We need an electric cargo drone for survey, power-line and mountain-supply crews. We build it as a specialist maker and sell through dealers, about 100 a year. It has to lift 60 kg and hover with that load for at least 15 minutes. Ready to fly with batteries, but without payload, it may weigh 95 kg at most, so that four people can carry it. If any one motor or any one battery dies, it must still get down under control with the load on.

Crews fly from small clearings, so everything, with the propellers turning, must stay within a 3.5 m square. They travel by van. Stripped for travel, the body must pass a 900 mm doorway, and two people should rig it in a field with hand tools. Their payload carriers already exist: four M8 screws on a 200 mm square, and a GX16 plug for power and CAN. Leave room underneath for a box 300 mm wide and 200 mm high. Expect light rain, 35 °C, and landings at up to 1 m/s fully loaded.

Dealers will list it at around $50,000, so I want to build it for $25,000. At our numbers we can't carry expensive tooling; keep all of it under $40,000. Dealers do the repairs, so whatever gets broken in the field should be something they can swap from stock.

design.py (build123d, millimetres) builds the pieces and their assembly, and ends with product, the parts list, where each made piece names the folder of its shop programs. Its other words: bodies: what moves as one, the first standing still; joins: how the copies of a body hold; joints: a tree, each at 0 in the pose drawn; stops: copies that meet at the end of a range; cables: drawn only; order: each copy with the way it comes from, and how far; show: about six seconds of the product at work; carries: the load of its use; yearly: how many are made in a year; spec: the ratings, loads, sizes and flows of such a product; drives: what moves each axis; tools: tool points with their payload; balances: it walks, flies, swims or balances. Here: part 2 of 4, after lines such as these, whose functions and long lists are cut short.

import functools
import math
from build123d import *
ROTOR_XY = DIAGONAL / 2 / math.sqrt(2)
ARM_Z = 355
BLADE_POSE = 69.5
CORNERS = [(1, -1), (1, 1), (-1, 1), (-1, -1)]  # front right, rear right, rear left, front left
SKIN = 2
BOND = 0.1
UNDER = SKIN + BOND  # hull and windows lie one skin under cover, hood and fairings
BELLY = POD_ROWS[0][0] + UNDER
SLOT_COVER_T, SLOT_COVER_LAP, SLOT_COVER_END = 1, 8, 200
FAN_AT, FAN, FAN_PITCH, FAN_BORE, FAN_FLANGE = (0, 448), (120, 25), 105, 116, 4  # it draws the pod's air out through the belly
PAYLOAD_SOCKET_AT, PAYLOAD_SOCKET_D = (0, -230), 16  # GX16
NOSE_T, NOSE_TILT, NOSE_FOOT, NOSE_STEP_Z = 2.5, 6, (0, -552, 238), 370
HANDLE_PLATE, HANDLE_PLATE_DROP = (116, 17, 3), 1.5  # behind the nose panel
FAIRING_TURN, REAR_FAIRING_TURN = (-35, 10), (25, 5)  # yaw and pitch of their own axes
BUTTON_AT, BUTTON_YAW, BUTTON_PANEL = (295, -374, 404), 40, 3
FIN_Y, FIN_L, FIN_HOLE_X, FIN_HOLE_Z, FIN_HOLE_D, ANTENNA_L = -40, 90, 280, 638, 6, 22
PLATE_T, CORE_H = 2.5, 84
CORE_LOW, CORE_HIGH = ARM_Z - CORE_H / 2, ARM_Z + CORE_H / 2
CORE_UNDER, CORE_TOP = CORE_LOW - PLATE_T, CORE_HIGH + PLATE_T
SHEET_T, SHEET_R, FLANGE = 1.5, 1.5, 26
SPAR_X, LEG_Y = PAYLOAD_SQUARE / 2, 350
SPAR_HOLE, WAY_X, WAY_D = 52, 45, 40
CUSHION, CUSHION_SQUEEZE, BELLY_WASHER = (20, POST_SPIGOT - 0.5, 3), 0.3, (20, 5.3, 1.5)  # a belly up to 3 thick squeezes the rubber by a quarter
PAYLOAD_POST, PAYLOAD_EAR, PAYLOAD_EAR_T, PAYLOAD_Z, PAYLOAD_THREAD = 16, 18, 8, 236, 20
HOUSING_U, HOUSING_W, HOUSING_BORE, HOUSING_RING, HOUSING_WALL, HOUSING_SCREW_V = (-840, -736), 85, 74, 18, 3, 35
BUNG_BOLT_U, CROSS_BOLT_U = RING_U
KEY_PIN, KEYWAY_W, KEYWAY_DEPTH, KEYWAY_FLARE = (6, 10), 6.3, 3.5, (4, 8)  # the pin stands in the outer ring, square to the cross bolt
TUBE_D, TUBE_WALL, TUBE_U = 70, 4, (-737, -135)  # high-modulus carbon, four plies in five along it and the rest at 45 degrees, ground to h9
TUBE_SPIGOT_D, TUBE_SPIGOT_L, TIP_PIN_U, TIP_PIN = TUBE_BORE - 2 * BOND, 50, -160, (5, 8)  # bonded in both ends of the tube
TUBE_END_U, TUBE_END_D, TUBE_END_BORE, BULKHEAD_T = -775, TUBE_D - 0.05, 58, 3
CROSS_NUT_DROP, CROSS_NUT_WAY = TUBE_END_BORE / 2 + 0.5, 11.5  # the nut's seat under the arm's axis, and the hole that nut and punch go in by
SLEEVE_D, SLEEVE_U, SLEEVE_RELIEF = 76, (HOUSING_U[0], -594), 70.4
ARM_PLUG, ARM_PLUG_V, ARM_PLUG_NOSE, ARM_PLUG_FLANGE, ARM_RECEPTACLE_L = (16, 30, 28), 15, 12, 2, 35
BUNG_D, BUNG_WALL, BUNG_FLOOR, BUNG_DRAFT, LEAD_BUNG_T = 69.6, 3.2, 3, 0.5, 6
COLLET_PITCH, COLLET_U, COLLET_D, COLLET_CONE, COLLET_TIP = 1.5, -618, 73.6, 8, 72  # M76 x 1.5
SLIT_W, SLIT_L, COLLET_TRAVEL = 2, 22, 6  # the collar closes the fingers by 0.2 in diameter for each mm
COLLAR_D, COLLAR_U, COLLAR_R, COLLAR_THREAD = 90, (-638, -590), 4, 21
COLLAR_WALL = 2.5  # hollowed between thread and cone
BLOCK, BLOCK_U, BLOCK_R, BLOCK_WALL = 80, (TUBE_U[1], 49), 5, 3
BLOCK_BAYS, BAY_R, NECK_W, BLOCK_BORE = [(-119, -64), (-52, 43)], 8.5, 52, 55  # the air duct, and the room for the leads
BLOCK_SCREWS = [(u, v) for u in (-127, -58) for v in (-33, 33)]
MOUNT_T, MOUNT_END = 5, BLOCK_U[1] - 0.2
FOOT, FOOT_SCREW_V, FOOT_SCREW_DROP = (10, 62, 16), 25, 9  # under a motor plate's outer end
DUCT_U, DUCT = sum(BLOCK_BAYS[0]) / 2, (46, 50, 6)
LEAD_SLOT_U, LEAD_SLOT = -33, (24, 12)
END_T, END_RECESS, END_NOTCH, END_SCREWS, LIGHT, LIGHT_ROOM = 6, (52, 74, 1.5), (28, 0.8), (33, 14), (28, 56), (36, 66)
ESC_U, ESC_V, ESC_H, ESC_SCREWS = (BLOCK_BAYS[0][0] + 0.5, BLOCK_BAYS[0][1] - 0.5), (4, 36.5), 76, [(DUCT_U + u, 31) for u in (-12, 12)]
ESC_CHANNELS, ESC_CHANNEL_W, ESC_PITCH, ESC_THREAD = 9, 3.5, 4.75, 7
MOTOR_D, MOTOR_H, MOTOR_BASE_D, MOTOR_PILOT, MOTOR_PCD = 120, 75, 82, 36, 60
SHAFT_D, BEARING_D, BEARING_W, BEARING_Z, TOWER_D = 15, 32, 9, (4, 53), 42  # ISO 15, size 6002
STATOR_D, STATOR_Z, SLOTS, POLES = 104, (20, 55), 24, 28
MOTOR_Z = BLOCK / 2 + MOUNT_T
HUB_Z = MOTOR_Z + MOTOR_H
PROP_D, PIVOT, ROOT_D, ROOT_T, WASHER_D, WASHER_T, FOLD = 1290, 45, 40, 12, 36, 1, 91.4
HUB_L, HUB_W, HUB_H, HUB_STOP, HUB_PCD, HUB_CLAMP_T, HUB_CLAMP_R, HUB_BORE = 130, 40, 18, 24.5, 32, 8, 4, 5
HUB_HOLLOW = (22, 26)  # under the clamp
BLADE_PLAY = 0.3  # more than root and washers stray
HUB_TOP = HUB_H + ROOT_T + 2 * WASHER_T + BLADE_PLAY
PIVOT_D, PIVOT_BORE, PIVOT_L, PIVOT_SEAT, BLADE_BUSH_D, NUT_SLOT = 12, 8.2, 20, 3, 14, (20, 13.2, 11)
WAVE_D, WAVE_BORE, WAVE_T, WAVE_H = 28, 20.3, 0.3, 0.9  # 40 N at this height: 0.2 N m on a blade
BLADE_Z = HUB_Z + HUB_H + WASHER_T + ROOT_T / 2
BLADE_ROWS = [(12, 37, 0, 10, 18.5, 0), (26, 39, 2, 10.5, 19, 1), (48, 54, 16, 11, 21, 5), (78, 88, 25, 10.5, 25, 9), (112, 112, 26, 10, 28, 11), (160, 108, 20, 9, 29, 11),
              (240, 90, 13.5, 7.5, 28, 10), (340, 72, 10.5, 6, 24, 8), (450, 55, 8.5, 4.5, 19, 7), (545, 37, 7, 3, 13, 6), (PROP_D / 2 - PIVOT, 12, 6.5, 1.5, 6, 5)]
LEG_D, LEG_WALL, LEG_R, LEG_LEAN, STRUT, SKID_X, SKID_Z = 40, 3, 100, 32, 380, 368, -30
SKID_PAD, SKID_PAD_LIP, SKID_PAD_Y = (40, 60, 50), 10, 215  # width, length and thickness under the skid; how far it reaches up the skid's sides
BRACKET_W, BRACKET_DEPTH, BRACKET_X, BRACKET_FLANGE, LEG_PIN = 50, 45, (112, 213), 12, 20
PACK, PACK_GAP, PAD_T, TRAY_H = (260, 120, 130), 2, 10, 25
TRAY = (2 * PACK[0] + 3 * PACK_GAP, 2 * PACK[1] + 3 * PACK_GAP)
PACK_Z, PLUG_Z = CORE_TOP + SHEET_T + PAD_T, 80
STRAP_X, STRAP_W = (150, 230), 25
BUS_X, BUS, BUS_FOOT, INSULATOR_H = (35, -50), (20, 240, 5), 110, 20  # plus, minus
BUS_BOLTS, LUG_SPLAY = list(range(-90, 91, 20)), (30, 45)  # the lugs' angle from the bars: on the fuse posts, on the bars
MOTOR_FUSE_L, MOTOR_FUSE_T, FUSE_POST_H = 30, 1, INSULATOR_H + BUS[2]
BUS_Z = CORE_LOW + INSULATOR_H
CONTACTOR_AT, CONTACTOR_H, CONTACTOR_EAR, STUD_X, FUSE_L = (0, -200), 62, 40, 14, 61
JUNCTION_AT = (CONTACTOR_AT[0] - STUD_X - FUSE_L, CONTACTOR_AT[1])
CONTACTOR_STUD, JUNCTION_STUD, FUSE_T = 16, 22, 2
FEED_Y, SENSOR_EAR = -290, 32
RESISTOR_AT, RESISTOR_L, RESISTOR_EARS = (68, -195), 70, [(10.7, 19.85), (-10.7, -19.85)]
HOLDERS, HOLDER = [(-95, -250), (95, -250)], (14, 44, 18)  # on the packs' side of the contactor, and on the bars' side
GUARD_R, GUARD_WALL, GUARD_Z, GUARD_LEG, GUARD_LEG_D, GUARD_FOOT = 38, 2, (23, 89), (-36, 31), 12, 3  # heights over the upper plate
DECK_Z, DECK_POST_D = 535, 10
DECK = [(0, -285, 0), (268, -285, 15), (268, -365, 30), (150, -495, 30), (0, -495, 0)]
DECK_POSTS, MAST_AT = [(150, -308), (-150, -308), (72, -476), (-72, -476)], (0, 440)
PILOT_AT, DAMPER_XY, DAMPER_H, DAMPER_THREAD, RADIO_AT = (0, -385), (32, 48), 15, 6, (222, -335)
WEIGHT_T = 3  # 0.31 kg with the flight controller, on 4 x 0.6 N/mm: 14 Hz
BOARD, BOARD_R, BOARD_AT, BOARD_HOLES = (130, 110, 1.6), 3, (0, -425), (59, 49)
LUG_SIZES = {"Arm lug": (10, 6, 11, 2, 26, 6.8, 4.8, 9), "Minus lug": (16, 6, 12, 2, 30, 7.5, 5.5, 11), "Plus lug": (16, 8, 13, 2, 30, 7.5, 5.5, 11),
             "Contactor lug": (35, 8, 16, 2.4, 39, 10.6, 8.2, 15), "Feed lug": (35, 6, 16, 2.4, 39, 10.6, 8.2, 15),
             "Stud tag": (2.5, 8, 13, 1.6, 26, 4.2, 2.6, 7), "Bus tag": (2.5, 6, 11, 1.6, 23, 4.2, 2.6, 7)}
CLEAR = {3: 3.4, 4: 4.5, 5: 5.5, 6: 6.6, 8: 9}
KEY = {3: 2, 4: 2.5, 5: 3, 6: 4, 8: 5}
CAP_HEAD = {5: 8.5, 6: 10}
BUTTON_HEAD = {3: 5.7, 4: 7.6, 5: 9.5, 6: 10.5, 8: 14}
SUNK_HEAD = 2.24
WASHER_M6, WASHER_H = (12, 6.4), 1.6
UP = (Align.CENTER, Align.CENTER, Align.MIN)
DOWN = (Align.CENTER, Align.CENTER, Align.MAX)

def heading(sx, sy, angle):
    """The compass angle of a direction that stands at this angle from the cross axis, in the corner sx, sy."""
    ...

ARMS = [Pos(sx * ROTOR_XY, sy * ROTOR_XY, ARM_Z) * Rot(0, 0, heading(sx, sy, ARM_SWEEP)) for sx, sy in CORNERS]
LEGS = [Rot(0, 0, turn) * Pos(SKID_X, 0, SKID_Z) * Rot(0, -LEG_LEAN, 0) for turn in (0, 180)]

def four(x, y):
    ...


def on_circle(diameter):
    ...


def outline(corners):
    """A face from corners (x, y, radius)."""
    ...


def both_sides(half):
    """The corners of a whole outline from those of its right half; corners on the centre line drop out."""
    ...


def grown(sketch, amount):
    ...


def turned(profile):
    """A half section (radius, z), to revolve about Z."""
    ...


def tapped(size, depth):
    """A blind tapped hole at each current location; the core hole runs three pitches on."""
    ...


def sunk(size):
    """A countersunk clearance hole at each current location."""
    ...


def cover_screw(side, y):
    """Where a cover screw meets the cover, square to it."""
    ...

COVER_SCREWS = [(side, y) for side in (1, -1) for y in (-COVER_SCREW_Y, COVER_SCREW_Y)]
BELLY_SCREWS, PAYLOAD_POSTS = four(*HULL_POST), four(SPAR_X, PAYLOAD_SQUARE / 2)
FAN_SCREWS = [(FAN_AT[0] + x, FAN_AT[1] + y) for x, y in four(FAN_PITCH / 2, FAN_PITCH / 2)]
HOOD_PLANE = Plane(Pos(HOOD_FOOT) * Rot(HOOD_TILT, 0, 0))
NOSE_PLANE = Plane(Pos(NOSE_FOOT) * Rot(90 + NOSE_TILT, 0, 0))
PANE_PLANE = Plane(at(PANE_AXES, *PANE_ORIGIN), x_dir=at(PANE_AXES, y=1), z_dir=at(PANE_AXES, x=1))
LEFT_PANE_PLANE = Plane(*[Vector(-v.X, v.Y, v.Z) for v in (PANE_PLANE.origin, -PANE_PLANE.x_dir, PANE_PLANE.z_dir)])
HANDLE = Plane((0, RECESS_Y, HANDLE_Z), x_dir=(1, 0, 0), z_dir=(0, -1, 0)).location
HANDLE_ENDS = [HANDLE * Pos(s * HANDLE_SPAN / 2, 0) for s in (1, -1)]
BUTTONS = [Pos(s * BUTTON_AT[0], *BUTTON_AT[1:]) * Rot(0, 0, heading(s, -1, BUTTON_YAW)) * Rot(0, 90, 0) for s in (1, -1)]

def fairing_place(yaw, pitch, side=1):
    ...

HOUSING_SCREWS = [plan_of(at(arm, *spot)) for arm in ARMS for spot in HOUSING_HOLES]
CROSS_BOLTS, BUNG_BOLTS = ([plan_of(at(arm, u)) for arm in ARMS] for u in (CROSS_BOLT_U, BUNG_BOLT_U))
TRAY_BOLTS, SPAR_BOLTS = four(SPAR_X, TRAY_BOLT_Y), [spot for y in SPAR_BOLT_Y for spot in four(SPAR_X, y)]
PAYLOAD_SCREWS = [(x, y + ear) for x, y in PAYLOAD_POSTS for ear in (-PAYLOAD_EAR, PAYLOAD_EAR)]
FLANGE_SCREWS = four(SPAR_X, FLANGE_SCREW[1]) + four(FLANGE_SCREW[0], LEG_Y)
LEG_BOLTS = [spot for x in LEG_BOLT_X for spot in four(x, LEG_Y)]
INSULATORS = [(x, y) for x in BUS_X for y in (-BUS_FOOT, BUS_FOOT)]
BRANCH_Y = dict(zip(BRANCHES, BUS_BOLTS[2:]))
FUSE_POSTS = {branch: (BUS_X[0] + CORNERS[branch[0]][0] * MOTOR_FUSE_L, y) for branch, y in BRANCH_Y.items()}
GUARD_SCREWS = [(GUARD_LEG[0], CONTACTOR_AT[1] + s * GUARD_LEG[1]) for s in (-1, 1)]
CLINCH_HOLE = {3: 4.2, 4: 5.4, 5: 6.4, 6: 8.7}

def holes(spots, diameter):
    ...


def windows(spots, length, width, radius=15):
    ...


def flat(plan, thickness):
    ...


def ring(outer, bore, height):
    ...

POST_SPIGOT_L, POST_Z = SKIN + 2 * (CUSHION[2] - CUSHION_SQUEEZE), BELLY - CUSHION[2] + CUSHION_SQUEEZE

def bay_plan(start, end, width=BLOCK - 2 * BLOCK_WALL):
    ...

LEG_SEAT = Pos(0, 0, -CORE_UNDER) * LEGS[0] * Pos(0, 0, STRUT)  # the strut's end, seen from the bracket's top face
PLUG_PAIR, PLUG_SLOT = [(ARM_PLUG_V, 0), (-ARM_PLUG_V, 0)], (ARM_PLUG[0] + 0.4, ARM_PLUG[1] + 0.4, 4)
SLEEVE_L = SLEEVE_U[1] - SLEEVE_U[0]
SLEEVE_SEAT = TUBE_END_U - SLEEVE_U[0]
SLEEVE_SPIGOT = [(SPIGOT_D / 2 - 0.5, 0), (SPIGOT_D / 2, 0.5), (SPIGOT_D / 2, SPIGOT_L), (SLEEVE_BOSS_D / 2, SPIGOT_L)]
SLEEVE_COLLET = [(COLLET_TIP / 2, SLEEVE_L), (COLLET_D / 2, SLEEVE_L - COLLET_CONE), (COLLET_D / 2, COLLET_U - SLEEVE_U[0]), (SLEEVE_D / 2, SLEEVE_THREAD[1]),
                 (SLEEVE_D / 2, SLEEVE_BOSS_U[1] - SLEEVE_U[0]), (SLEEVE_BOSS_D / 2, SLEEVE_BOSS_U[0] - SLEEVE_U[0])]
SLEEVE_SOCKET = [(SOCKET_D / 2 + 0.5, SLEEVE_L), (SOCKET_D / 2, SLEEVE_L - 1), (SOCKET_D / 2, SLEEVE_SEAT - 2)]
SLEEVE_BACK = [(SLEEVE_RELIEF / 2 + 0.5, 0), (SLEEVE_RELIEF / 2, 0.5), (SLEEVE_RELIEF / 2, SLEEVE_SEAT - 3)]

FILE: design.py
def make_arm_sleeve():
    """The socket of an arm, along z from its inner end, with x down: a boss against the housing, a thread and four collet fingers."""
    with BuildPart() as sleeve:
        revolve(turned([*SLEEVE_SPIGOT, *SLEEVE_COLLET[::-1], *SLEEVE_SOCKET, *SLEEVE_BACK[::-1]]), Axis.Z)
        with Locations((0, 0, SLEEVE_L - SLIT_L)):
            Box(SLIT_W, 2 * SLEEVE_D, SLIT_L + 1, align=UP, mode=Mode.SUBTRACT)
            Box(2 * SLEEVE_D, SLIT_W, SLIT_L + 1, align=UP, mode=Mode.SUBTRACT)
        with Locations(Plane.YZ), Locations((0, BUNG_BOLT_U - SLEEVE_U[0])):
            Hole(CLEAR[6] / 2, SLEEVE_D)
        with Locations(Plane.YZ.offset(SLEEVE_D / 2)), Locations((0, CROSS_BOLT_U - SLEEVE_U[0])):
            Hole(CLEAR[6] / 2, SLEEVE_D / 2)
        with Locations(Plane.XZ.offset(-SLEEVE_D / 2)), Locations((0, CROSS_BOLT_U - SLEEVE_U[0])):
            Hole(KEY_PIN[0] / 2, KEY_PIN[1])
    return sleeve.part


MATE_GAP = 0.5  # between the flanges of plug and receptacle
BUNG_FACE = -2 * ARM_PLUG_FLANGE - MATE_GAP


def bung_taper(depth):
    return depth * math.tan(math.radians(BUNG_DRAFT))


def bung_recess():
    """The half section of the room for the flanges."""
    inner = BUNG_D / 2 - BUNG_WALL
    return [(0, BUNG_FACE), (inner - bung_taper(-BUNG_FACE), BUNG_FACE, 1), (inner, 0)]


def make_plug_bung(drilled=True):
    """A moulded cup that carries the receptacles."""
    outer, inner, back = BUNG_D / 2, BUNG_D / 2 - BUNG_WALL, BUNG_FACE - BUNG_FLOOR
    with BuildPart() as bung:
        revolve(turned([*bung_recess(), (outer, 0), (outer - bung_taper(SLEEVE_SEAT), -SLEEVE_SEAT), (inner + bung_taper(SLEEVE_SEAT + back), -SLEEVE_SEAT), (inner, back, 1.5), (0, back)]), Axis.Z)
        with BuildSketch():
            with Locations(*PLUG_PAIR):
                RectangleRounded(*PLUG_SLOT)
        extrude(amount=back - 1, mode=Mode.SUBTRACT)
        with BuildSketch():
            with Locations((outer, 0)):
                Rectangle(2 * BUNG_WALL + 4, KEYWAY_W + 0.3)
        extrude(amount=-SLEEVE_SEAT, taper=-BUNG_DRAFT, mode=Mode.SUBTRACT)
        if drilled:
            with Locations(Plane.XZ), Locations((0, BUNG_BOLT_U - TUBE_END_U)):
                Hole(CLEAR[6] / 2, BUNG_D)
    return bung.part


def plug_section(more):
    return outline([(x, y, 4) for x, y in four((ARM_PLUG[0] + more) / 2, (ARM_PLUG[1] + more) / 2)])


def make_arm_plug():
    """Its flange lies under z = 0; its nose points to -z, and mates as the arm is pushed home."""
    with BuildPart() as plug:
        for more, amount in ((0, ARM_PLUG[2]), (4, -ARM_PLUG_FLANGE), (-4, -ARM_PLUG_FLANGE - ARM_PLUG_NOSE)):
            extrude(plug_section(more), amount=amount, dir=(0, 0, 1))
        chamfer(plug.edges().group_by(Axis.Z)[0], 1)
    return plug.part


def make_arm_receptacle():
    with BuildPart() as receptacle:
        for more, amount, mode in ((0, ARM_RECEPTACLE_L, Mode.ADD), (4, ARM_PLUG_FLANGE, Mode.ADD), (-3.8, ARM_PLUG_NOSE + 1, Mode.SUBTRACT)):
            extrude(Plane.XY.offset(BUNG_FACE + ARM_PLUG_FLANGE) * plug_section(more), amount=amount, dir=(0, 0, -1), mode=mode)
    return receptacle.part


LEAD_BUNG_D, LEAD_BUNG_SLOT, LEAD_BUNG_HOLE = BLOCK_BORE - 2 * BOND, (7, 26, 3.4), 4


def make_lead_bung():
    """A rubber disc round the leads in the tip block's spigot."""
    with BuildSketch() as plan:
        Circle(LEAD_BUNG_D / 2)
        windows(PLUG_PAIR, *LEAD_BUNG_SLOT)
        holes([(0, 0)], LEAD_BUNG_HOLE)
    return flat(plan.sketch, LEAD_BUNG_T)


COLLAR_L = COLLAR_U[1] - COLLAR_U[0]
COLLAR_CONE = SLEEVE_U[1] - COLLAR_U[0] - COLLET_CONE
COLLAR_RELIEF, RELIEF_D = (COLLAR_THREAD, COLLAR_CONE + 1), COLLAR_D - 2 * COLLAR_WALL
COLLET_TAPER = (COLLET_D - COLLET_TIP) / 2 / COLLET_CONE
COLLAR_INSIDE = [*[(COLLET_D / 2 - COLLET_TAPER * (z - COLLAR_CONE), z) for z in (COLLAR_L, COLLAR_RELIEF[1])], *[(RELIEF_D / 2, z) for z in COLLAR_RELIEF[::-1]],
                 (SLEEVE_D / 2, COLLAR_THREAD), (SLEEVE_D / 2, 0.6), (SLEEVE_D / 2 + 0.6, 0)]


def make_collar():
    """The locking ring: its cone closes the sleeve's fingers on the tube. They are drawn open, 0.05 off it"""
    with BuildPart() as collar:
        revolve(turned([(COLLAR_D / 2, 0, COLLAR_R), (COLLAR_D / 2, COLLAR_L, COLLAR_R), *COLLAR_INSIDE]), Axis.Z)
    return collar.part


def block_plan(end):
    return outline([(BLOCK_U[0], -BLOCK / 2, BLOCK_R), (end, -BLOCK / 2, 0), (end, BLOCK / 2, 0), (BLOCK_U[0], BLOCK / 2, BLOCK_R)])


SPIGOT_U, FOOT_SCREWS = BLOCK_U[0] - TUBE_SPIGOT_L, four(FOOT_SCREW_V, BLOCK / 2 - FOOT_SCREW_DROP)


def neck_plan():
    """The way between the two bays; it leaves a boss for a plate screw on each side."""
    return bay_plan(BLOCK_BAYS[0][1] - 12, BLOCK_BAYS[1][0] + 12, NECK_W)


def make_tip_block():
    """A spigot for the tube, an upright duct in which the rotors' wash cools the speed controllers, and a bay for the leads."""
    with BuildPart() as block:
        extrude(block_plan(BLOCK_U[1]), amount=BLOCK / 2, both=True)
        with Locations(Plane.YZ.offset(SPIGOT_U)):
            Cylinder(TUBE_SPIGOT_D / 2, TUBE_SPIGOT_L, align=UP)
        chamfer(block.edges().group_by(Axis.X)[0], 0.8)
        with Locations(Plane.YZ.offset(SPIGOT_U)):
            Cylinder(BLOCK_BORE / 2, BLOCK_BAYS[0][0] - SPIGOT_U + 1, align=UP, mode=Mode.SUBTRACT)
        with Locations((TIP_PIN_U, 0)):
            Hole(TIP_PIN[0] / 2, BLOCK)
        for plan in (*[bay_plan(*bay) for bay in BLOCK_BAYS], neck_plan()):
            extrude(plan, amount=BLOCK, both=True, mode=Mode.SUBTRACT)
        for flip in (0, 180):
            with Locations(Rot(flip, 0, 0) * Pos(0, 0, BLOCK / 2)), Locations(*BLOCK_SCREWS):
                tapped(5, 10)
        with BuildSketch(Plane.YZ.offset(BLOCK_U[1])):
            RectangleRounded(*LIGHT_ROOM, 6)
        extrude(amount=-10, mode=Mode.SUBTRACT)
        with Locations(Plane.YZ.offset(BLOCK_U[1])):
            with Locations(*four(*END_SCREWS)):
                tapped(4, 8)
            with Locations(*FOOT_SCREWS):
                sunk(5)
    return block.part


FOOT_U = BLOCK_BAYS[1][1]


def foot_plan():
    return outline([(FOOT_U - FOOT[0] / 2 + x, y, 3) for x, y in four(FOOT[0] / 2, FOOT[1] / 2)])


def duct_plan():
    return outline([(DUCT_U + x, y, DUCT[2]) for x, y in four(DUCT[0] / 2, DUCT[1] / 2)])


def make_motor_plate():
    """It is screwed to the tip block on both sides of the motor: from above at its inner end, and through the block's end wall into its foot."""
    with BuildPart() as plate:
        extrude(block_plan(MOUNT_END), amount=MOUNT_T, dir=(0, 0, 1))
        extrude(foot_plan(), amount=FOOT[2], dir=(0, 0, -1))
        with BuildSketch():
            Circle(MOTOR_PILOT / 2)
            add(duct_plan())
            with Locations((LEAD_SLOT_U, 0)):
                SlotOverall(*LEAD_SLOT, rotation=90)
        extrude(amount=MOUNT_T, mode=Mode.SUBTRACT)
        with Locations((0, 0, MOUNT_T)):
            with Locations(*BLOCK_SCREWS):
                sunk(5)
            with Locations(*ESC_SCREWS):
                sunk(3)
        with Locations(Rot(180, 0, 0)), Locations(*on_circle(MOTOR_PCD)):
            sunk(6)
        with Locations(Plane.YZ.offset(FOOT_U)), Locations(*[(s * FOOT_SCREW_V, -FOOT_SCREW_DROP) for s in (-1, 1)]):
            Hole(2.5, FOOT[0] + 1)
    return plate.part


END_H, END_U = BLOCK + 2 * MOUNT_T, BLOCK_U[1]


def make_end_cover():
    """Its back lies on z = 0 and y is up. It carries the light alone, and hides the screws of the plates' feet."""
    with BuildPart() as cover:
        Box(BLOCK, END_H, END_T, align=UP)
        chamfer(cover.edges().group_by(Axis.Z)[-1], 1)
        with BuildSketch(Plane.XY.offset(END_T)):
            RectangleRounded(*END_RECESS[:2], 4)
        extrude(amount=-END_RECESS[2], mode=Mode.SUBTRACT)
        with Locations((0, END_H / 2, END_T)):
            Box(END_NOTCH[0], END_H - END_RECESS[1] + 2, END_NOTCH[1], align=DOWN, mode=Mode.SUBTRACT)
        with BuildSketch():
            RectangleRounded(*LIGHT, 4)
        extrude(amount=END_T, mode=Mode.SUBTRACT)
        with Locations((0, 0, END_T)), Locations(*four(*END_SCREWS)):
            sunk(4)
    return cover.part


def make_lead_bush():
    """It lines the slot for the phase leads, from below, 0.8 tight."""
    length, width = LEAD_SLOT
    with BuildPart() as bush:
        for more, amount in ((0.8, MOUNT_T - 0.5), (4, -1.5)):
            with BuildSketch():
                SlotOverall(length + more, width + more, rotation=90)
                SlotOverall(length - 3, width - 3, rotation=90, mode=Mode.SUBTRACT)
            extrude(amount=amount)
    return bush.part


def make_position_light():
    with BuildPart() as light:
        with BuildSketch():
            RectangleRounded(LIGHT[0] - 0.4, LIGHT[1] - 0.4, 4)
        extrude(amount=END_T - END_RECESS[2] - 1)
        with BuildSketch():
            RectangleRounded(LIGHT_ROOM[0] - 2, LIGHT_ROOM[1] - 2, 6)
        extrude(amount=-5)
    return light.part


def make_speed_controller():
    """It hangs under the motor plate and fills half of the duct. Its 0.03 m2 of fins shed 60 W at 45 K in 6 m/s of wash; all its sockets are in its outer end, toward the bay."""
    (start, end), (near, far) = ESC_U, ESC_V
    with BuildPart() as controller:
        extrude(outline([(start, near, 1), (end, near, 1), (end, far, BAY_R), (start, far, BAY_R)]), amount=ESC_H, dir=(0, 0, -1))
        with Locations((DUCT_U, 0)), GridLocations(ESC_PITCH, 0, ESC_CHANNELS, 1):
            Box(ESC_CHANNEL_W, DUCT[1], ESC_H, align=DOWN, mode=Mode.SUBTRACT)
        with Locations(*ESC_SCREWS):
            Hole(1.5, ESC_THREAD)
    return controller.part


# ---------------------------------------------------------------- Motor: a bought outrunner, on z = 0

def make_motor_base():
    low, high = BEARING_Z
    top = high + BEARING_W
    with BuildPart() as base:
        revolve(turned([(BEARING_D / 2, -2), (MOTOR_PILOT / 2 - 0.03, -2), (MOTOR_PILOT / 2 - 0.03, 0), (MOTOR_BASE_D / 2, 0), (MOTOR_BASE_D / 2, 7), (TOWER_D / 2, 7), (TOWER_D / 2, top), (BEARING_D / 2, top),
                        (BEARING_D / 2, high), (14, high), (14, low + BEARING_W), (BEARING_D / 2, low + BEARING_W)]), Axis.Z)
        with Locations(*on_circle(MOTOR_PCD)):
            Cylinder(7, 13, align=UP)
            Hole(3, 14)
        with BuildSketch():
            with Locations((LEAD_SLOT_U, 0)):
                SlotOverall(*LEAD_SLOT, rotation=90)
        extrude(amount=8, mode=Mode.SUBTRACT)
    return base.part


def make_motor_stator():
    with BuildPart() as stator:
        with BuildSketch(Plane.XY.offset(STATOR_Z[0])):
            Circle(36)
            with PolarLocations(28.5, 6):
                Circle(4.5, mode=Mode.SUBTRACT)
            with PolarLocations(43, SLOTS):
                Rectangle(15, 5)
            with PolarLocations(STATOR_D / 2 - 1.25, SLOTS):
                Rectangle(2, 10)
            Circle(TOWER_D / 2, mode=Mode.SUBTRACT)
        extrude(amount=STATOR_Z[1] - STATOR_Z[0])
    return stator.part


def make_motor_winding():
    height = STATOR_Z[1] - STATOR_Z[0]
    with BuildPart() as winding:
        with Locations((0, 0, sum(STATOR_Z) / 2)), PolarLocations(43, SLOTS):
            Box(12, 9, height + 8)
            Box(12, 5, height, mode=Mode.SUBTRACT)
        with Locations((0, 0, STATOR_Z[0] - 6)):
            Cylinder(45, 3, align=UP)  # the ring that links the coils
            Cylinder(39, 3, align=UP, mode=Mode.SUBTRACT)
    return winding.part


def make_motor_bearing():
    with BuildPart() as bearing:
        add(ring(BEARING_D, SHAFT_D + 0.04, BEARING_W))
        for z in (0, BEARING_W - 0.5):
            add(ring(BEARING_D - 5, SHAFT_D + 5, 0.5).translate((0, 0, z)), mode=Mode.SUBTRACT)  # the seals lie back
    return bearing.part


BELL_BORE, BELL_FOOT, FLUX_RING_T = MOTOR_D - 3, 5, 3  # the steel ring lies behind the magnets


def make_motor_bell():
    with BuildPart() as bell:
        revolve(turned([(BELL_BORE / 2, BELL_FOOT), (MOTOR_D / 2, BELL_FOOT, 1.5), (MOTOR_D / 2, MOTOR_H - 1, 2.5), (23, MOTOR_H - 1), (23, MOTOR_H), (SHAFT_D / 2, MOTOR_H), (SHAFT_D / 2, MOTOR_H - 12),
                        (23, MOTOR_H - 12), (26, MOTOR_H - 5), (BELL_BORE / 2, MOTOR_H - 5)]), Axis.Z)
        with BuildSketch(Plane.XY.offset(MOTOR_H)):
            with PolarLocations(43, 8, start_angle=22.5):
                SlotOverall(24, 14, rotation=90)
        extrude(amount=-6, mode=Mode.SUBTRACT)
        with Locations((0, 0, MOTOR_H)), Locations(*on_circle(HUB_PCD)):
            Hole(2.5, 13)
    return bell.part


def make_motor_magnets():
    with BuildPart() as magnets:
        with BuildSketch(Plane.XY.offset(STATOR_Z[0])):
            Circle(BELL_BORE / 2)
            Circle(BELL_BORE / 2 - FLUX_RING_T, mode=Mode.SUBTRACT)
            with PolarLocations(STATOR_D / 2 + 2.3, POLES):
                Rectangle(3.4, 9.5)
        extrude(amount=STATOR_Z[1] - STATOR_Z[0])
    return magnets.part


def make_motor_shaft():
    """With its shoulder on the upper bearing, its circlip under the lower one, and the spigot for the hub."""
    r, low, high = SHAFT_D / 2, BEARING_Z[0] - 0.05, BEARING_Z[1] + BEARING_W + 0.05
    with BuildPart() as shaft:
        revolve(turned([(0, 1), (r, 1), (r, low - 1), (r + 2.2, low - 1), (r + 2.2, low), (r, low), (r, high), (r + 2.2, high), (r + 2.2, MOTOR_H - 12), (r, MOTOR_H - 12),
                        (r, MOTOR_H + 3.5), (r - 0.5, MOTOR_H + 4), (0, MOTOR_H + 4)]), Axis.Z)
    return shaft.part


# ---------------------------------------------------------------- Propeller

HUB_PILOT, PIVOTS = SHAFT_D + 0.05, [(PIVOT, 0), (-PIVOT, 0)]
PIVOT_Z, WAVE_Z = HUB_H - PIVOT_SEAT, HUB_TOP - BLADE_PLAY
CLAMP_SEAT, WAVE_RECESS = PIVOT_Z + PIVOT_L - HUB_TOP, (WAVE_D + 0.6, WAVE_H - BLADE_PLAY)


def hub_plan():
    return outline([(x, y, 6) for x, y in four(HUB_L / 2, HUB_W / 2)])


def make_hub_bar():
    """The block in its middle carries the clamp and stops the folded blades. Each blade turns on a steel sleeve, which is seated in bar and clamp and bolted solid between them."""
    with BuildPart() as bar:
        extrude(hub_plan(), amount=HUB_H, dir=(0, 0, 1))
        Box(2 * HUB_STOP, HUB_W, HUB_TOP, align=UP)
        with Locations((0, 0, HUB_TOP)):
            CounterBoreHole(HUB_PILOT / 2, HUB_HOLLOW[0] / 2, HUB_HOLLOW[1], HUB_TOP)
        Cone(HUB_PILOT / 2 + 0.5, HUB_PILOT / 2 - 0.5, 1, align=UP, mode=Mode.SUBTRACT)
        with Locations(*on_circle(HUB_PCD)):
            Hole(CLEAR[5] / 2, HUB_TOP + 1)
        with Locations((0, 0, HUB_H)), Locations(*PIVOTS):
            CounterBoreHole(CLEAR[8] / 2, PIVOT_D / 2, PIVOT_SEAT, HUB_H)
        with BuildSketch():
            with Locations(*PIVOTS):
                RectangleRounded(*NUT_SLOT[:2], 3.5)
        extrude(amount=NUT_SLOT[2], mode=Mode.SUBTRACT)
    return bar.part


def hub_clamp_plan():
    return outline([(x, y, ROOT_D / 2) for x, y in four(HUB_L / 2 + 3, HUB_W / 2 + 3)])


def make_hub_clamp():
    with BuildPart() as clamp:
        extrude(hub_clamp_plan(), amount=HUB_CLAMP_T, dir=(0, 0, 1))
        fillet(clamp.edges().group_by(Axis.Z)[-1], HUB_CLAMP_R)
        with Locations((0, 0, HUB_CLAMP_T)):
            with Locations(*on_circle(HUB_PCD)):
                CounterBoreHole(CLEAR[5] / 2, 4.75, HUB_BORE, HUB_CLAMP_T)
            Hole(6, HUB_CLAMP_T)
        with Locations(Rot(180, 0, 0)), Locations(*PIVOTS):
            CounterBoreHole(PIVOT_BORE / 2, PIVOT_D / 2, CLAMP_SEAT, HUB_CLAMP_T)
            Hole(WAVE_RECESS[0] / 2, WAVE_RECESS[1])
    return clamp.part


def wave(radius):
    turns, rise = [math.radians(10 * k) for k in range(36)], (WAVE_H - WAVE_T) / 2
    return Edge.make_spline([(radius * math.cos(a), radius * math.sin(a), rise + rise * math.cos(3 * a)) for a in turns], periodic=True)


def make_wave_washer():
    """At its working height; it alone sets a blade's friction."""
    with BuildPart() as washer:
        extrude(Face.make_surface_from_curves(wave(WAVE_BORE / 2), wave(WAVE_D / 2)), amount=WAVE_T, dir=(0, 0, 1))
    return washer.part


def blade(sense, lower):
    """A carbon blade along x from its pivot, sold in balanced pairs. sense: 1 turns anticlockwise from above. The upper blades lead with their straight edge, the lower ones with the curved one."""
    side, rise = (-sense, -1) if lower else (sense, 1)
    sections = []
    for span, chord, angle, thick, across_, up in BLADE_ROWS:
        straight = Vector(span, side * across_, rise * up)
        curved = straight - Vector(0, side * math.cos(math.radians(angle)), rise * math.sin(math.radians(angle))) * chord
        lead, trail = (curved, straight) if lower else (straight, curved)
        square = Vector(1, 0, 0).cross(lead - trail).normalized() * sense
        camber = 0.04 * chord * (angle > 5)
        shape = [(0.97, 0.12), (0.75, 0.53), (0.5, 0.88), (0.28, 1), (0.1, 0.78), (0.025, 0.43)]
        line = lambda t, half: lead + (trail - lead) * t + square * (4 * camber * t * (1 - t) + half * thick / 2)
        points = [line(1, 0.06), *(line(t, h) for t, h in shape[1:]), lead, *(line(t, -h) for t, h in shape[:0:-1]), line(1, -0.06)]
        sections.append(Wire([Edge.make_spline(points, parameters=[0, 3, 6, 8.5, 10.5, 11.5, 12, 12.5, 13.5, 15.5, 18, 21, 24]), Edge.make_line(points[-1], points[0])]))
    with BuildPart() as part:
        extrude(outline([(-ROOT_D / 2, -ROOT_D / 2, ROOT_D / 2), (30, -ROOT_D / 2, 6), (30, ROOT_D / 2, 6), (-ROOT_D / 2, ROOT_D / 2, ROOT_D / 2)]), amount=ROOT_T / 2, both=True)
        add(Solid.make_loft(sections))
        Hole(BLADE_BUSH_D / 2, ROOT_T)
    return part.part


def make_upper_blade_ccw():
    return blade(1, False)


def make_upper_blade_cw():
    return blade(-1, False)


def make_lower_blade_ccw():
    return blade(1, True)


def make_lower_blade_cw():
    return blade(-1, True)


# ---------------------------------------------------------------- Supply and avionics

TRAY_WINDOWS, TRAY_WINDOW, TRAY_RELIEF = four(190, 58) + [(0, -58), (0, 58)], (104, 80, 12), 6
PAD, PAD_HOLE = (TRAY[0] - 8, TRAY[1] - 8, 10), 14  # the holes take the heads of the tray's bolts


def make_battery_tray():
    """A pan with four flanges, open at the corners. The long flanges run unbroken: they carry the packs where these overhang the core."""
    with BuildPart() as tray:
        for plane, span, length in ((Plane.YZ, TRAY[1], TRAY[0]), (Plane.XZ, TRAY[0], TRAY[1])):
            half = span / 2
            section = outline(both_sides([(half + SHEET_T, 0, SHEET_R + SHEET_T), (half + SHEET_T, TRAY_H, 0), (half, TRAY_H, 0), (half, SHEET_T, SHEET_R)]))
            extrude(plane * section, amount=length / 2 - TRAY_RELIEF, both=True)
        with BuildSketch():
            with Locations(*TRAY_WINDOWS):
                RectangleRounded(*TRAY_WINDOW)
            with Locations(*TRAY_BOLTS):
                Circle(CLEAR[5] / 2)
        extrude(amount=SHEET_T, mode=Mode.SUBTRACT)
    return tray.part


def make_battery_pad():
    with BuildSketch() as plan:
        RectangleRounded(*PAD)
        windows(TRAY_WINDOWS, *TRAY_WINDOW)
        holes(TRAY_BOLTS, PAD_HOLE)
    return flat(plan.sketch, PAD_T)


PLUG = (30, 14, 12)  # width, height and depth of a plug's nose

def make_battery_pack():
    """Its socket faces +x; its carrying loop lies inboard of the straps."""
    with BuildPart() as pack:
        Box(*PACK, align=UP)
        fillet(pack.edges(), 5)
        with BuildSketch(Plane.YZ.offset(PACK[0] / 2)):
            with Locations((0, PLUG_Z)):
                RectangleRounded(*PLUG[:2], 4)
        extrude(amount=-PLUG[2], mode=Mode.SUBTRACT)
        loop = outline([(y, z, 10) for y, z in four(48, 22)])
        extrude(Plane((-15, 0, PACK[2]), x_dir=(0, 1, 0), z_dir=(1, 0, 0)) * (loop - grown(loop, -2)), amount=10, both=True)
    return pack.part


def make_pack_plug():
    with BuildPart() as plug:
        with BuildSketch(Plane.YZ):
            RectangleRounded(PLUG[0] + 0.04, PLUG[1] + 0.04, 4)  # a friction fit
        extrude(amount=-PLUG[2])
        with BuildSketch(Plane.YZ):
            RectangleRounded(PLUG[0] + 6, PLUG[1] + 12, 5)
        extrude(amount=44)
    return plug.part


def make_battery_strap():
    half, top = TRAY[1] / 2 + SHEET_T, PACK_Z - CORE_TOP + PACK[2]
    inside = outline(both_sides([(half, 0, SHEET_R + SHEET_T), (half, TRAY_H, 0), (PACK[1] + PACK_GAP / 2, top, 5)]))
    with BuildPart() as strap:
        extrude(Plane.YZ * (grown(inside, 1.2) - inside), amount=STRAP_W / 2, both=True)
        with Locations((0, -40, top + 0.5)):
            Box(STRAP_W + 6, 36, 9, align=UP)  # cam buckle
    return strap.part


def bus_plan():
    with BuildSketch() as plan:
        RectangleRounded(*BUS[:2], 4)
        holes([(0, BUS_FOOT), (0, -BUS_FOOT)], CLEAR[6])
        holes([(0, y) for y in BUS_BOLTS], CLINCH_HOLE[6])
    return plan.sketch


def make_bus_bar():
    return flat(bus_plan(), BUS[2])


def insulator(height):
    with BuildPart() as part:
        with BuildSketch():
            RegularPolygon(10, 6, major_radius=False)
        extrude(amount=height)
        with Locations(Rot(180, 0, 0), Pos(0, 0, height)):
            Cylinder(3, 9, align=DOWN, mode=Mode.SUBTRACT)
    return part.part


def make_insulator():
    return insulator(INSULATOR_H)


def make_fuse_post():
    return insulator(FUSE_POST_H)


def make_motor_fuse():
    with BuildPart() as fuse:
        with BuildSketch():
            RectangleRounded(MOTOR_FUSE_L + 12, 12, 3)
            holes([(MOTOR_FUSE_L / 2, 0), (-MOTOR_FUSE_L / 2, 0)], 6.4)
        extrude(amount=MOTOR_FUSE_T)
        Box(14, 12, 8, align=UP)
    return fuse.part


def make_contactor():
    with BuildPart() as contactor:
        Cylinder(29, CONTACTOR_H, align=UP)
        fillet(contactor.edges().sort_by(Axis.Z)[-1], 4)
        with BuildSketch():
            SlotCenterToCenter(2 * CONTACTOR_EAR, 18, rotation=90)
            holes([(0, -CONTACTOR_EAR), (0, CONTACTOR_EAR)], CLEAR[5])
        extrude(amount=5)
        with Locations((STUD_X, 0, CONTACTOR_H), (-STUD_X, 0, CONTACTOR_H)):
            Cylinder(4, CONTACTOR_STUD, align=UP)
    return contactor.part


def make_junction_post():
    with BuildPart() as junction:
        Cylinder(15, CONTACTOR_H, align=UP)
        Cylinder(4, CONTACTOR_H + JUNCTION_STUD, align=UP)
        Cylinder(3, 12, align=UP, mode=Mode.SUBTRACT)
    return junction.part


def make_main_fuse():
    with BuildPart() as fuse:
        with BuildSketch():
            RectangleRounded(FUSE_L + 20, 18, 3)
            holes([(FUSE_L / 2, 0), (-FUSE_L / 2, 0)], 8.4)
        extrude(amount=FUSE_T)
        Box(30, 22, 9, align=UP)
    return fuse.part


def make_terminal_guard():
    """It shuts in the three studs and the main fuse, which are live while the packs are changed; each lead has a slot. It stands on z = 0."""
    (low, high), middle, span = GUARD_Z, [(a + b) / 2 for a, b in zip(STUDS[0], STUDS[2])], STUDS[2][0] - STUDS[0][0]
    with BuildPart() as guard:
        for less, mode in ((0, Mode.ADD), (GUARD_WALL, Mode.SUBTRACT)):
            with BuildSketch(Plane.XY.offset(low)):
                with Locations(tuple(middle)):
                    SlotCenterToCenter(span, 2 * (GUARD_R - less))
            extrude(amount=high - low - less, mode=mode)
            if not less:
                fillet(guard.edges().group_by(Axis.Z)[-1], GUARD_WALL)
        for kind in ("Plus lug", "Contactor lug", "Stud tag"):
            width = LUG_SIZES[kind][5] + 1.2
            with Locations(*[Pos(0, 0, width - CORE_TOP) * place for place in LUGS[kind]]):
                Box(GUARD_R + 10, width, high, align=(Align.MIN, Align.CENTER, Align.MAX), mode=Mode.SUBTRACT)
        with Locations(*GUARD_SCREWS):
            Cylinder(GUARD_LEG_D / 2, high - 1, align=UP)
        with Locations((0, 0, high)), Locations(*GUARD_SCREWS):
            CounterBoreHole(CLEAR[4] / 2, GUARD_LEG_D / 2 - 1.7, high - GUARD_FOOT, high)
    return guard.part


def make_fan_frame():
    """It blows toward -z."""
    size, depth = FAN
    with BuildPart() as frame:
        for z in (0, depth - FAN_FLANGE):
            with BuildSketch(Plane.XY.offset(z)):
                RectangleRounded(size, size, 6)
                holes(four(FAN_PITCH / 2, FAN_PITCH / 2), 4.3)
            extrude(amount=FAN_FLANGE)
        Cylinder(size / 2 - 0.5, depth, align=UP)
        Hole(FAN_BORE / 2, depth + 1)
        Cylinder(21, 3, align=UP)
        with PolarLocations(0, 2, start_angle=45, angular_range=180):
            Box(size - 2, 4, 3, align=UP)
    return frame.part


def make_fan_rotor():
    with BuildPart() as rotor:
        with Locations((0, 0, 3)):
            Cylinder(21, FAN[1] - 4, align=UP)
        with Locations((0, 0, FAN[1] / 2 + 1.5)), PolarLocations(37, 7):
            Box(37, 26, 1.2, rotation=(38, 0, 0))
    return rotor.part


def make_payload_socket():
    """Its flange lies under z = 0."""
    with BuildPart() as socket:
        Cylinder(PAYLOAD_SOCKET_D / 2, 9, align=UP)
        Cylinder(6, 14, align=UP)
        Cylinder(9.5, 1.5, align=DOWN)
        Cylinder(PAYLOAD_SOCKET_D / 2 - 0.1, 7, align=DOWN)
        with Locations((0, 0, -7)):
            Cylinder(6.3, 8, align=UP, mode=Mode.SUBTRACT)
    return socket.part


def make_fuse_holder():
    with BuildPart() as holder:
        Box(*HOLDER, align=UP)
        fillet(holder.edges().group_by(Axis.Z)[-1], 3)
    return holder.part


def make_precharge_resistor():
    with BuildPart() as resistor:
        Box(15, 50, 16, align=UP)
        with BuildSketch():
            with Locations(*[(x - math.copysign(2, x), y) for x, y in RESISTOR_EARS]):
                Rectangle(12, 10)
            holes(RESISTOR_EARS, CLEAR[3])
        extrude(amount=2)
        with Locations((0, 0, 8)):
            Cylinder(1.5, RESISTOR_L, rotation=(90, 0, 0))
    return resistor.part


def lug(name):
    """Its palm lies on z = 0, and the wire leaves along +x."""
    _, stud, width, thick, length, tube, bore, crimp = LUG_SIZES[name]
    neck, end = stud / 2 + 4.2, length - width / 2
    with BuildPart() as part:
        with BuildSketch():
            Circle(width / 2)
            Rectangle(neck, width, align=(Align.MIN, Align.CENTER))
            Circle(stud / 2 + 0.2, mode=Mode.SUBTRACT)
        extrude(amount=thick)
        extrude(Plane.XZ * outline([(neck, 0), (end - crimp + 1, 0), (end - crimp + 1, 0.8 * tube), (neck, thick)]), amount=0.4 * tube, both=True)
        with Locations(Plane.YZ.offset(end)), Locations((0, tube / 2 + 0.1)):
            Cylinder(tube / 2, crimp, align=DOWN)
            Cylinder(bore / 2, crimp - 2, align=DOWN, mode=Mode.SUBTRACT)
    return part.part


def make_current_sensor():
    """A Hall ring that lines the hole for the plus leads."""
    with BuildPart() as sensor:
        with BuildSketch():
            SlotCenterToCenter(2 * SENSOR_EAR, 12)
            holes([(SENSOR_EAR, 0), (-SENSOR_EAR, 0)], CLEAR[4])
        extrude(amount=3)
        Cylinder(26, 14, align=UP)
        Cylinder(WAY_D / 2 - 0.5, PLATE_T + 1, align=DOWN)
        Hole(16, 15)
    return sensor.part


def grommet(hole, bore, panel):
    r, lip, low, high = hole / 2, hole / 2 + 0.3 * (hole - bore), -2, panel + 2
    with BuildPart() as part:
        revolve(turned([(bore / 2, low, 1), (lip, low, 1), (lip, 0), (r, 0), (r, panel), (lip, panel), (lip, high, 1), (bore / 2, high, 1)]), Axis.Z)
    return part.part


DAMPERS = [(PILOT_AT[0] + x, PILOT_AT[1] + y) for x, y in four(*DAMPER_XY)]


def deck_plan():
    with BuildSketch() as plan:
        add(outline(both_sides(DECK)))
        holes(DECK_POSTS, CLEAR[5])
        holes(DAMPERS, CLEAR[4])
        windows([PILOT_AT], 44, 150, 12)
        windows([(-112, -385), (112, -385)], 110, 110, 25)
    return plan.sketch


def make_avionics_deck():
    return flat(deck_plan(), SHEET_T)


def make_damper():
    with BuildPart() as damper:
        Cylinder(7.5, DAMPER_H, align=UP)
        with Locations(Rot(180, 0, 0), Pos(0, 0, DAMPER_H)):
            Cylinder(2, DAMPER_THREAD, align=DOWN, mode=Mode.SUBTRACT)
    return damper.part


def pilot_plan():
    with BuildSketch() as plan:
        RectangleRounded(2 * DAMPER_XY[0] + 14, 2 * DAMPER_XY[1] + 14, 7)
        holes(four(*DAMPER_XY), CLEAR[4])
    return plan.sketch


def make_damper_weight():
    return flat(pilot_plan(), WEIGHT_T)


def make_flight_controller():
    with BuildPart() as controller:
        extrude(pilot_plan(), amount=2, dir=(0, 0, 1))
        Box(46, 94, 18, align=UP)
        Box(38, 38, 36, align=UP)  # inertial units and barometer
        chamfer(controller.edges().group_by(Axis.Z)[-1], 2)
    return controller.part


def radio(length, width, height):
    with BuildPart() as case:
        Box(length, width, height, align=UP)
        fillet(case.edges().filter_by(Axis.Z), 4)
        with Locations((0, width / 2, height / 2)):
            Cylinder(3.2, 16, rotation=(90, 0, 0))  # SMA socket
    return case.part


def make_telemetry_radio():
    return radio(60, 64, 26)


def make_control_receiver():
    return radio(52, 60, 22)


def make_satellite_receiver():
    with BuildPart() as receiver:
        Cylinder(36, 18, align=UP)
        fillet(receiver.edges().sort_by(Axis.Z)[-1], 8)
        Cylinder(2.5, 9, align=DOWN)
    return receiver.part


def make_antenna():
    with BuildPart() as antenna:
        Cylinder(FIN_HOLE_D / 2 - 0.05, ANTENNA_L, align=DOWN)
    return antenna.part


def make_hub_board():
    with BuildPart() as board:
        with BuildSketch():
            RectangleRounded(*BOARD[:2], BOARD_R)
            holes(four(*BOARD_HOLES), 3.2)
        extrude(amount=BOARD[2])
    return board.part


HEXAGON_STANDOFF_M = 3  # thread, major diameter
HEXAGON_STANDOFF_L = 10  # length
HEXAGON_STANDOFF_AF = 5.5  # width across flats
HEXAGON_STANDOFF_DEPTH = 5.0  # thread depth from each end; half of L where it runs right through


def make_hexagon_standoff_standoff():
    up = (Align.CENTER, Align.CENTER, Align.MIN)
    with BuildPart() as standoff:
        Cylinder(0.59 * HEXAGON_STANDOFF_AF, HEXAGON_STANDOFF_L, align=up)
        chamfer(standoff.edges().filter_by(GeomType.CIRCLE), 0.08 * HEXAGON_STANDOFF_AF)  # turned ends, which cut the hexagon's corners
        with BuildSketch():
            RegularPolygon(HEXAGON_STANDOFF_AF / 2, 6, major_radius=False, rotation=30)
        extrude(amount=HEXAGON_STANDOFF_L, mode=Mode.INTERSECT)
        with Locations((0, 0, 0), (0, 0, HEXAGON_STANDOFF_L - HEXAGON_STANDOFF_DEPTH)):
            Cylinder(HEXAGON_STANDOFF_M / 2, HEXAGON_STANDOFF_DEPTH, align=up, mode=Mode.SUBTRACT)  # threads, at their major diameter
    return standoff.part


def make_push_button():
    with BuildPart() as button:
        Cylinder(11, 2, align=UP)
        chamfer(button.edges().sort_by(Axis.Z)[-1], 0.8)
        Cylinder(7.25, 2.6, align=UP)
        Cylinder(9.5, 16, align=DOWN)
        Cylinder(8.5, 30, align=DOWN)
        with Locations((-4.75, 0, -30), (4.75, 0, -30)):
            Box(0.5, 2.8, 7, align=DOWN)
    return button.part


# ---------------------------------------------------------------- Standard parts

def screw(kind, size, length):
    """A socket screw: "cap" ISO 4762, "button" ISO 7380 or "sunk" ISO 10642."""
    r = size / 2
    shank = [(0, -length), (r - 0.5, -length), (r, 0.5 - length)]
    if kind == "cap":
        head, top = [(r, 0), (CAP_HEAD[size] / 2, 0), (CAP_HEAD[size] / 2, size - 0.5), (CAP_HEAD[size] / 2 - 0.5, size)], size
    elif kind == "button":
        rim, top = BUTTON_HEAD[size] / 2, 0.55 * size
        head = [(r, 0), (rim, 0), (rim, 0.15 * top), (0.8 * rim, 0.7 * top, 0.4 * size), (0.45 * rim, top)]
    else:
        head, top = [(r, r - SUNK_HEAD * r), (SUNK_HEAD * r, 0)], 0
    with BuildPart() as part:
        revolve(turned([*shank, *head, (0, top)]), Axis.Z)
        with BuildSketch(Plane.XY.offset(top)):
            RegularPolygon((KEY[size] + (kind == "cap")) / 2, 6, major_radius=False)
        extrude(amount=-0.4 * size, mode=Mode.SUBTRACT)
    return part.part


def nut(size, flats, height, insert=0.0):
    with BuildPart() as part:
        with BuildSketch():
            RegularPolygon(flats / 2, 6, major_radius=False)
        extrude(amount=height)
        if insert:
            Cylinder(0.46 * flats, height + insert, align=UP)
        Hole(size / 2, height + insert + 1)
    return part.part


def make_cover_insert():
    with BuildPart() as insert:
        Cylinder(3, 8, align=DOWN)
        Hole(2.5, 9)
    return insert.part


def clinch_nut(size, body, height):
    with BuildPart() as part:
        Cylinder(body / 2, height, align=UP)
        Cylinder(CLINCH_HOLE[size] / 2, 0.9, align=DOWN)
        Hole(size / 2, height + 1)
    return part.part


# ---------------------------------------------------------------- Places

HERE = [Location()]
FLIP = Rot(180, 0, 0)
MOUNTS = [arm * flip for arm in ARMS for flip in (Location(), FLIP)]  # upper, then lower, for each arm
MOTORS = [mount * Pos(0, 0, MOTOR_Z) for mount in MOUNTS]
SPINS = [Pos(sx * ROTOR_XY, sy * ROTOR_XY, ARM_Z) * Rot(0, 0, heading(sx, sy, BLADE_POSE)) for sx, sy in CORNERS for _ in range(2)]
HUBS = [spin * (FLIP if k % 2 else Location()) * Pos(0, 0, HUB_Z) for k, spin in enumerate(SPINS)]
BELLS = [hub * Pos(0, 0, -MOTOR_H) for hub in HUBS]
SENSES = [sx * sy * way for sx, sy in CORNERS for way in (1, -1)]  # 1: anticlockwise from above
ROTORS = [f"{level} {'front' if sy < 0 else 'rear'} {'right' if sx > 0 else 'left'}" for sx, sy in CORNERS for level in ("upper", "lower")]
BLADE_KINDS = [f"{'Lower' if k % 2 else 'Upper'} blade {'CCW' if sense > 0 else 'CW'}" for k, sense in enumerate(SENSES)]
BLADES = [[spin * Rot(0, 0, turn) * Pos(PIVOT, 0, -BLADE_Z if k % 2 else BLADE_Z) for turn in (0, 180)] for k, spin in enumerate(SPINS)]
ALONG_ARM = Rot(0, 90, 0)
ENDS, MATES = ([arm * Plane.YZ.offset(u).location for arm in ARMS] for u in (END_U, TUBE_END_U))
BRACKETS = [Rot(0, 0, turn) * Pos(0, y, CORE_UNDER) for turn in (0, 180) for y in (-LEG_Y, LEG_Y)]
LONG_SPARS = [Rot(0, 0, turn) * Plane((SPAR_X + FLANGE / 2, 0, ARM_Z), x_dir=(0, 1, 0), z_dir=(-1, 0, 0)).location for turn in (0, 180)]
CROSS_SPARS = [Rot(0, 0, turn) * Plane((0, LEG_Y - FLANGE / 2, ARM_Z), x_dir=(1, 0, 0), z_dir=(0, 1, 0)).location for turn in (0, 180)]
SPACERS = SPAR_BOLTS + LEG_BOLTS
HANDLE_BACK = Pos(0, 0, -NOSE_T - HANDLE_PLATE[2])
PACKS = [Pos(x, y, PACK_Z) * Rot(0, 0, 0 if x > 0 else 180) for x, y in four((PACK[0] + PACK_GAP) / 2, (PACK[1] + PACK_GAP) / 2)]
LUG_BOLTS = [(x, y) for x in BUS_X for y in BUS_BOLTS]
STUDS = [JUNCTION_AT, (CONTACTOR_AT[0] - STUD_X, CONTACTOR_AT[1]), (CONTACTOR_AT[0] + STUD_X, CONTACTOR_AT[1])]
STUD_Z, DECK_TOP, BOARD_Z = CORE_TOP + CONTACTOR_H, DECK_Z + SHEET_T, CORE_TOP + HEXAGON_STANDOFF_L
BUS_TOP, PILOT_Z = BUS_Z + BUS[2], DECK_TOP + DAMPER_H + WEIGHT_T


def upright(spots, z):
    return [Pos(x, y, z) for x, y in spots]


def hanging(spots, z):
    return [Pos(x, y, z) * FLIP for x, y in spots]


def on_each(frames, places):
    return [frame * place for frame in frames for place in places]


def arm_bolt(k, up, pole):
    """Where a speed controller's lead is bolted: plus behind its own fuse, minus on the bar."""
    return FUSE_POSTS[k, up] if pole > 0 else (BUS_X[1], BRANCH_Y[k, up])


def splay(sx, sy, on_bar=True):
    return heading(sx, sy, 90 - LUG_SPLAY[on_bar])


ARM_LEADS = [(k, up, pole) for k in range(4) for up in (1, -1) for pole in (1, -1)]
LUG_LIST = [  # kind, bolt or stud, the wire's heading; in the order of stacking
    *[("Arm lug", arm_bolt(k, up, pole), splay(*CORNERS[k], pole < 0)) for k, up, pole in ARM_LEADS],
    *[("Minus lug", (BUS_X[1], BUS_BOLTS[sy > 0]), splay(sx, -1)) for sx, sy in CORNERS],
    *[("Feed lug", (BUS_X[0], y), splay(sx, -1)) for y, sx in zip(BUS_BOLTS, (-1, 1))], *[("Bus tag", (BUS_X[1], y), splay(sx, -1)) for y, sx in zip(BUS_BOLTS[2:], (-1, 1))],
    *[("Plus lug", STUDS[0], turn) for turn in (300, 60, 140, 220)],
    *[("Contactor lug", STUDS[2], turn) for turn in (-90, 0)], ("Stud tag", STUDS[1], -90), ("Stud tag", STUDS[2], 75),
]
FUSED = [*FUSE_POSTS.values(), *[(BUS_X[0], y) for y in BRANCH_Y.values()]]
STACKS = {**{bolt: BUS_TOP + MOTOR_FUSE_T * (bolt in FUSED) for bolt in LUG_BOLTS + FUSED}, **{stud: STUD_Z + FUSE_T * (k < 2) for k, stud in enumerate(STUDS)}}  # the top of each, as it grows
LUGS = {kind: [] for kind in LUG_SIZES}
for kind, spot, turn in LUG_LIST:
    LUGS[kind].append(Pos(*spot, STACKS[spot]) * Rot(0, 0, turn))
    STACKS[spot] += LUG_SIZES[kind][3]

PLACES = {
    "Hood": [HOOD_PLANE.location], "Right window": [PANE_PLANE.location], "Left window": [LEFT_PANE_PLANE.location],
    "Handle": [HANDLE], "Handle washer": HANDLE_ENDS, "Handle nut": on_each(HANDLE_ENDS, [Pos(0, 0, WASHER_H)]), "Nose panel": [NOSE_PLANE.location],
    "Handle plate": [HANDLE * HANDLE_BACK], "Handle lock nut": on_each(HANDLE_ENDS, [HANDLE_BACK * FLIP]),
    **{f"{end} {side} fairing": [fairing_place(*turn, sign)] for end, turn in (("Front", FAIRING_TURN), ("Rear", REAR_FAIRING_TURN)) for side, sign in (("right", 1), ("left", -1))},
    "Push button": BUTTONS, "Push button nut": on_each(BUTTONS, [Pos(0, 0, -BUTTON_PANEL) * FLIP]),
    "Cover rail": [Location(), Rot(0, 0, 180)], "Cover insert": [cover_screw(*screw) * Pos(0, 0, -UNDER - 0.1) for screw in COVER_SCREWS], "Cover screw": [cover_screw(*screw) for screw in COVER_SCREWS],
    "Lower plate": [Pos(0, 0, CORE_UNDER)], "Upper plate": [Pos(0, 0, CORE_HIGH)], "Long spar": LONG_SPARS, "Cross spar": CROSS_SPARS, "Spacer": upright(SPACERS, CORE_LOW + SHEET_T + BOND),
    "Spar grommet": on_each(CROSS_SPARS, upright([(WAY_X, 0), (-WAY_X, 0)], 0)), "Spar bolt": upright(SPAR_BOLTS, CORE_TOP), "Spar nut": hanging(SPAR_BOLTS, CORE_UNDER),
    "Flange nut": upright(FLANGE_SCREWS, CORE_LOW + SHEET_T) + hanging(FLANGE_SCREWS + TRAY_BOLTS, CORE_HIGH - SHEET_T), "Flange screw": hanging(FLANGE_SCREWS, CORE_UNDER) + upright(FLANGE_SCREWS, CORE_TOP),
    "Arm housing": ARMS, "Housing screw": hanging(HOUSING_SCREWS, CORE_UNDER) + upright(HOUSING_SCREWS, CORE_TOP),
    "Key pin": on_each(ARMS, [Pos(CROSS_BOLT_U, HOUSING_W / 2, 0) * Rot(90, 0, 0)]), "Plug bung": MATES, "Bung bolt": hanging(BUNG_BOLTS, CORE_UNDER), "Tube end": MATES,
    "Arm receptacle": on_each(MATES, upright(PLUG_PAIR, 0)), "Arm plug": on_each(MATES, upright(PLUG_PAIR, 0)),
    "Belly post": upright(BELLY_SCREWS, POST_Z), "Belly cushion": upright(BELLY_SCREWS, BELLY + SKIN) + hanging(BELLY_SCREWS, BELLY),
    "Belly washer": hanging(BELLY_SCREWS, POST_Z), "Belly screw": hanging(BELLY_SCREWS, POST_Z - BELLY_WASHER[2]),
    "Post screw": upright(BELLY_SCREWS, CORE_LOW), "Payload post": upright(PAYLOAD_POSTS, CORE_UNDER), "Payload screw": hanging(PAYLOAD_SCREWS, CORE_UNDER - PAYLOAD_EAR_T),
    "Payload nut": upright(PAYLOAD_SCREWS, CORE_LOW + SHEET_T), "Payload socket": upright([PAYLOAD_SOCKET_AT], BELLY), "Socket nut": upright([PAYLOAD_SOCKET_AT], BELLY + SKIN),
    "Fan frame": upright([FAN_AT], BELLY + SKIN), "Fan rotor": upright([FAN_AT], BELLY + SKIN), "Fan screw": hanging(FAN_SCREWS, BELLY), "Fan nut": upright(FAN_SCREWS, BELLY + SKIN + FAN_FLANGE),
    "Slot cover": on_each(BRACKETS, [Pos(0, 0, BELLY - BOND - SLOT_COVER_T - CORE_UNDER)]),
    "Skid pad": [Rot(0, 0, turn) * Pos(SKID_X, y, SKID_Z - LEG_D / 2 - SKID_PAD[2]) for turn in (0, 180) for y in (-SKID_PAD_Y, SKID_PAD_Y)],
    "Leg": LEGS, "Leg bracket": BRACKETS, "Leg pin": on_each(BRACKETS, [LEG_SEAT * Pos(0, BRACKET_W / 2, -LEG_PIN) * Rot(90, 0, 0)]), "Leg bolt": upright(LEG_BOLTS, CORE_TOP),
    "Arm sleeve": on_each(ARMS, [Pos(SLEEVE_U[0], 0, 0) * ALONG_ARM]), "Collar": on_each(ARMS, [Pos(COLLAR_U[0], 0, 0) * ALONG_ARM]), "Arm tube": ARMS,
    "Cross bolt": hanging(CROSS_BOLTS, CORE_UNDER), "Cross bolt nut": upright(CROSS_BOLTS, ARM_Z - CROSS_NUT_DROP) + upright(BUNG_BOLTS, CORE_TOP),
    "Tip pin": on_each(MOUNTS, [Pos(TIP_PIN_U, 0, TUBE_D / 2 - TIP_PIN[1] - 0.3)]), "Lead bung": on_each(ARMS, [Plane.YZ.offset(SPIGOT_U).location]),
    "Tip block": ARMS, "Motor plate": on_each(MOUNTS, [Pos(0, 0, BLOCK / 2)]), "Plate screw": on_each(MOUNTS, upright(BLOCK_SCREWS, MOTOR_Z)), "Foot screw": on_each(ENDS, upright(FOOT_SCREWS, 0)),
    "Lead bush": on_each(MOUNTS, [Pos(LEAD_SLOT_U, 0, BLOCK / 2)]), "End cover": ENDS, "Position light": ENDS, "End screw": on_each(ENDS, upright(four(*END_SCREWS), END_T)),
    "Speed controller": on_each(MOUNTS, [Pos(0, 0, BLOCK / 2)]), "Controller screw": on_each(MOUNTS, upright(ESC_SCREWS, MOTOR_Z)),
    "Motor base": MOTORS, "Motor stator": MOTORS, "Motor winding": MOTORS, "Motor bearing": on_each(MOTORS, [Pos(0, 0, z) for z in BEARING_Z]),
    "Motor bell": BELLS, "Motor magnets": BELLS, "Motor shaft": BELLS, "Motor screw": on_each(MOUNTS, hanging(on_circle(MOTOR_PCD), BLOCK / 2)),
    "Hub bar": HUBS, "Hub clamp": on_each(HUBS, [Pos(0, 0, HUB_TOP)]), "Hub screw": on_each(HUBS, upright(on_circle(HUB_PCD), HUB_TOP + HUB_CLAMP_T - HUB_BORE)),
    "Blade bolt": on_each(HUBS, upright(PIVOTS, HUB_TOP + HUB_CLAMP_T)), "Blade nut": on_each(HUBS, hanging(PIVOTS, NUT_SLOT[2])), "Pivot sleeve": on_each(HUBS, upright(PIVOTS, PIVOT_Z)),
    "Friction washer": on_each(HUBS, upright(PIVOTS, HUB_H) + upright(PIVOTS, WAVE_Z - WASHER_T)), "Wave washer": on_each(HUBS, upright(PIVOTS, WAVE_Z)),
    "Blade bush": [place * Pos(0, 0, -ROOT_T / 2) for pair in BLADES for place in pair],
    **{kind: [place for pair, other in zip(BLADES, BLADE_KINDS) if other == kind for place in pair] for kind in BLADE_KINDS},
    "Battery tray": [Pos(0, 0, CORE_TOP)], "Tray bolt": upright(TRAY_BOLTS, CORE_TOP + SHEET_T), "Battery pad": [Pos(0, 0, CORE_TOP + SHEET_T)], "Battery pack": PACKS,
    "Pack plug": on_each(PACKS, [Pos(PACK[0] / 2, 0, PLUG_Z)]), "Battery strap": [Pos(s * x, 0, CORE_TOP) for x in STRAP_X for s in (1, -1)],
    "Bus bar": upright([(x, 0) for x in BUS_X], BUS_Z), "Insulator": upright(INSULATORS, CORE_LOW), "Bar screw": upright(INSULATORS, BUS_TOP),
    "Insulator screw": hanging([*INSULATORS, *FUSE_POSTS.values()], CORE_UNDER) + hanging([JUNCTION_AT], CORE_HIGH), "Fuse post": upright(FUSE_POSTS.values(), CORE_LOW),
    "Motor fuse": upright([((BUS_X[0] + x) / 2, y) for x, y in FUSE_POSTS.values()], BUS_TOP), "Fuse screw": [Pos(*spot, STACKS[spot]) for spot in FUSE_POSTS.values()],
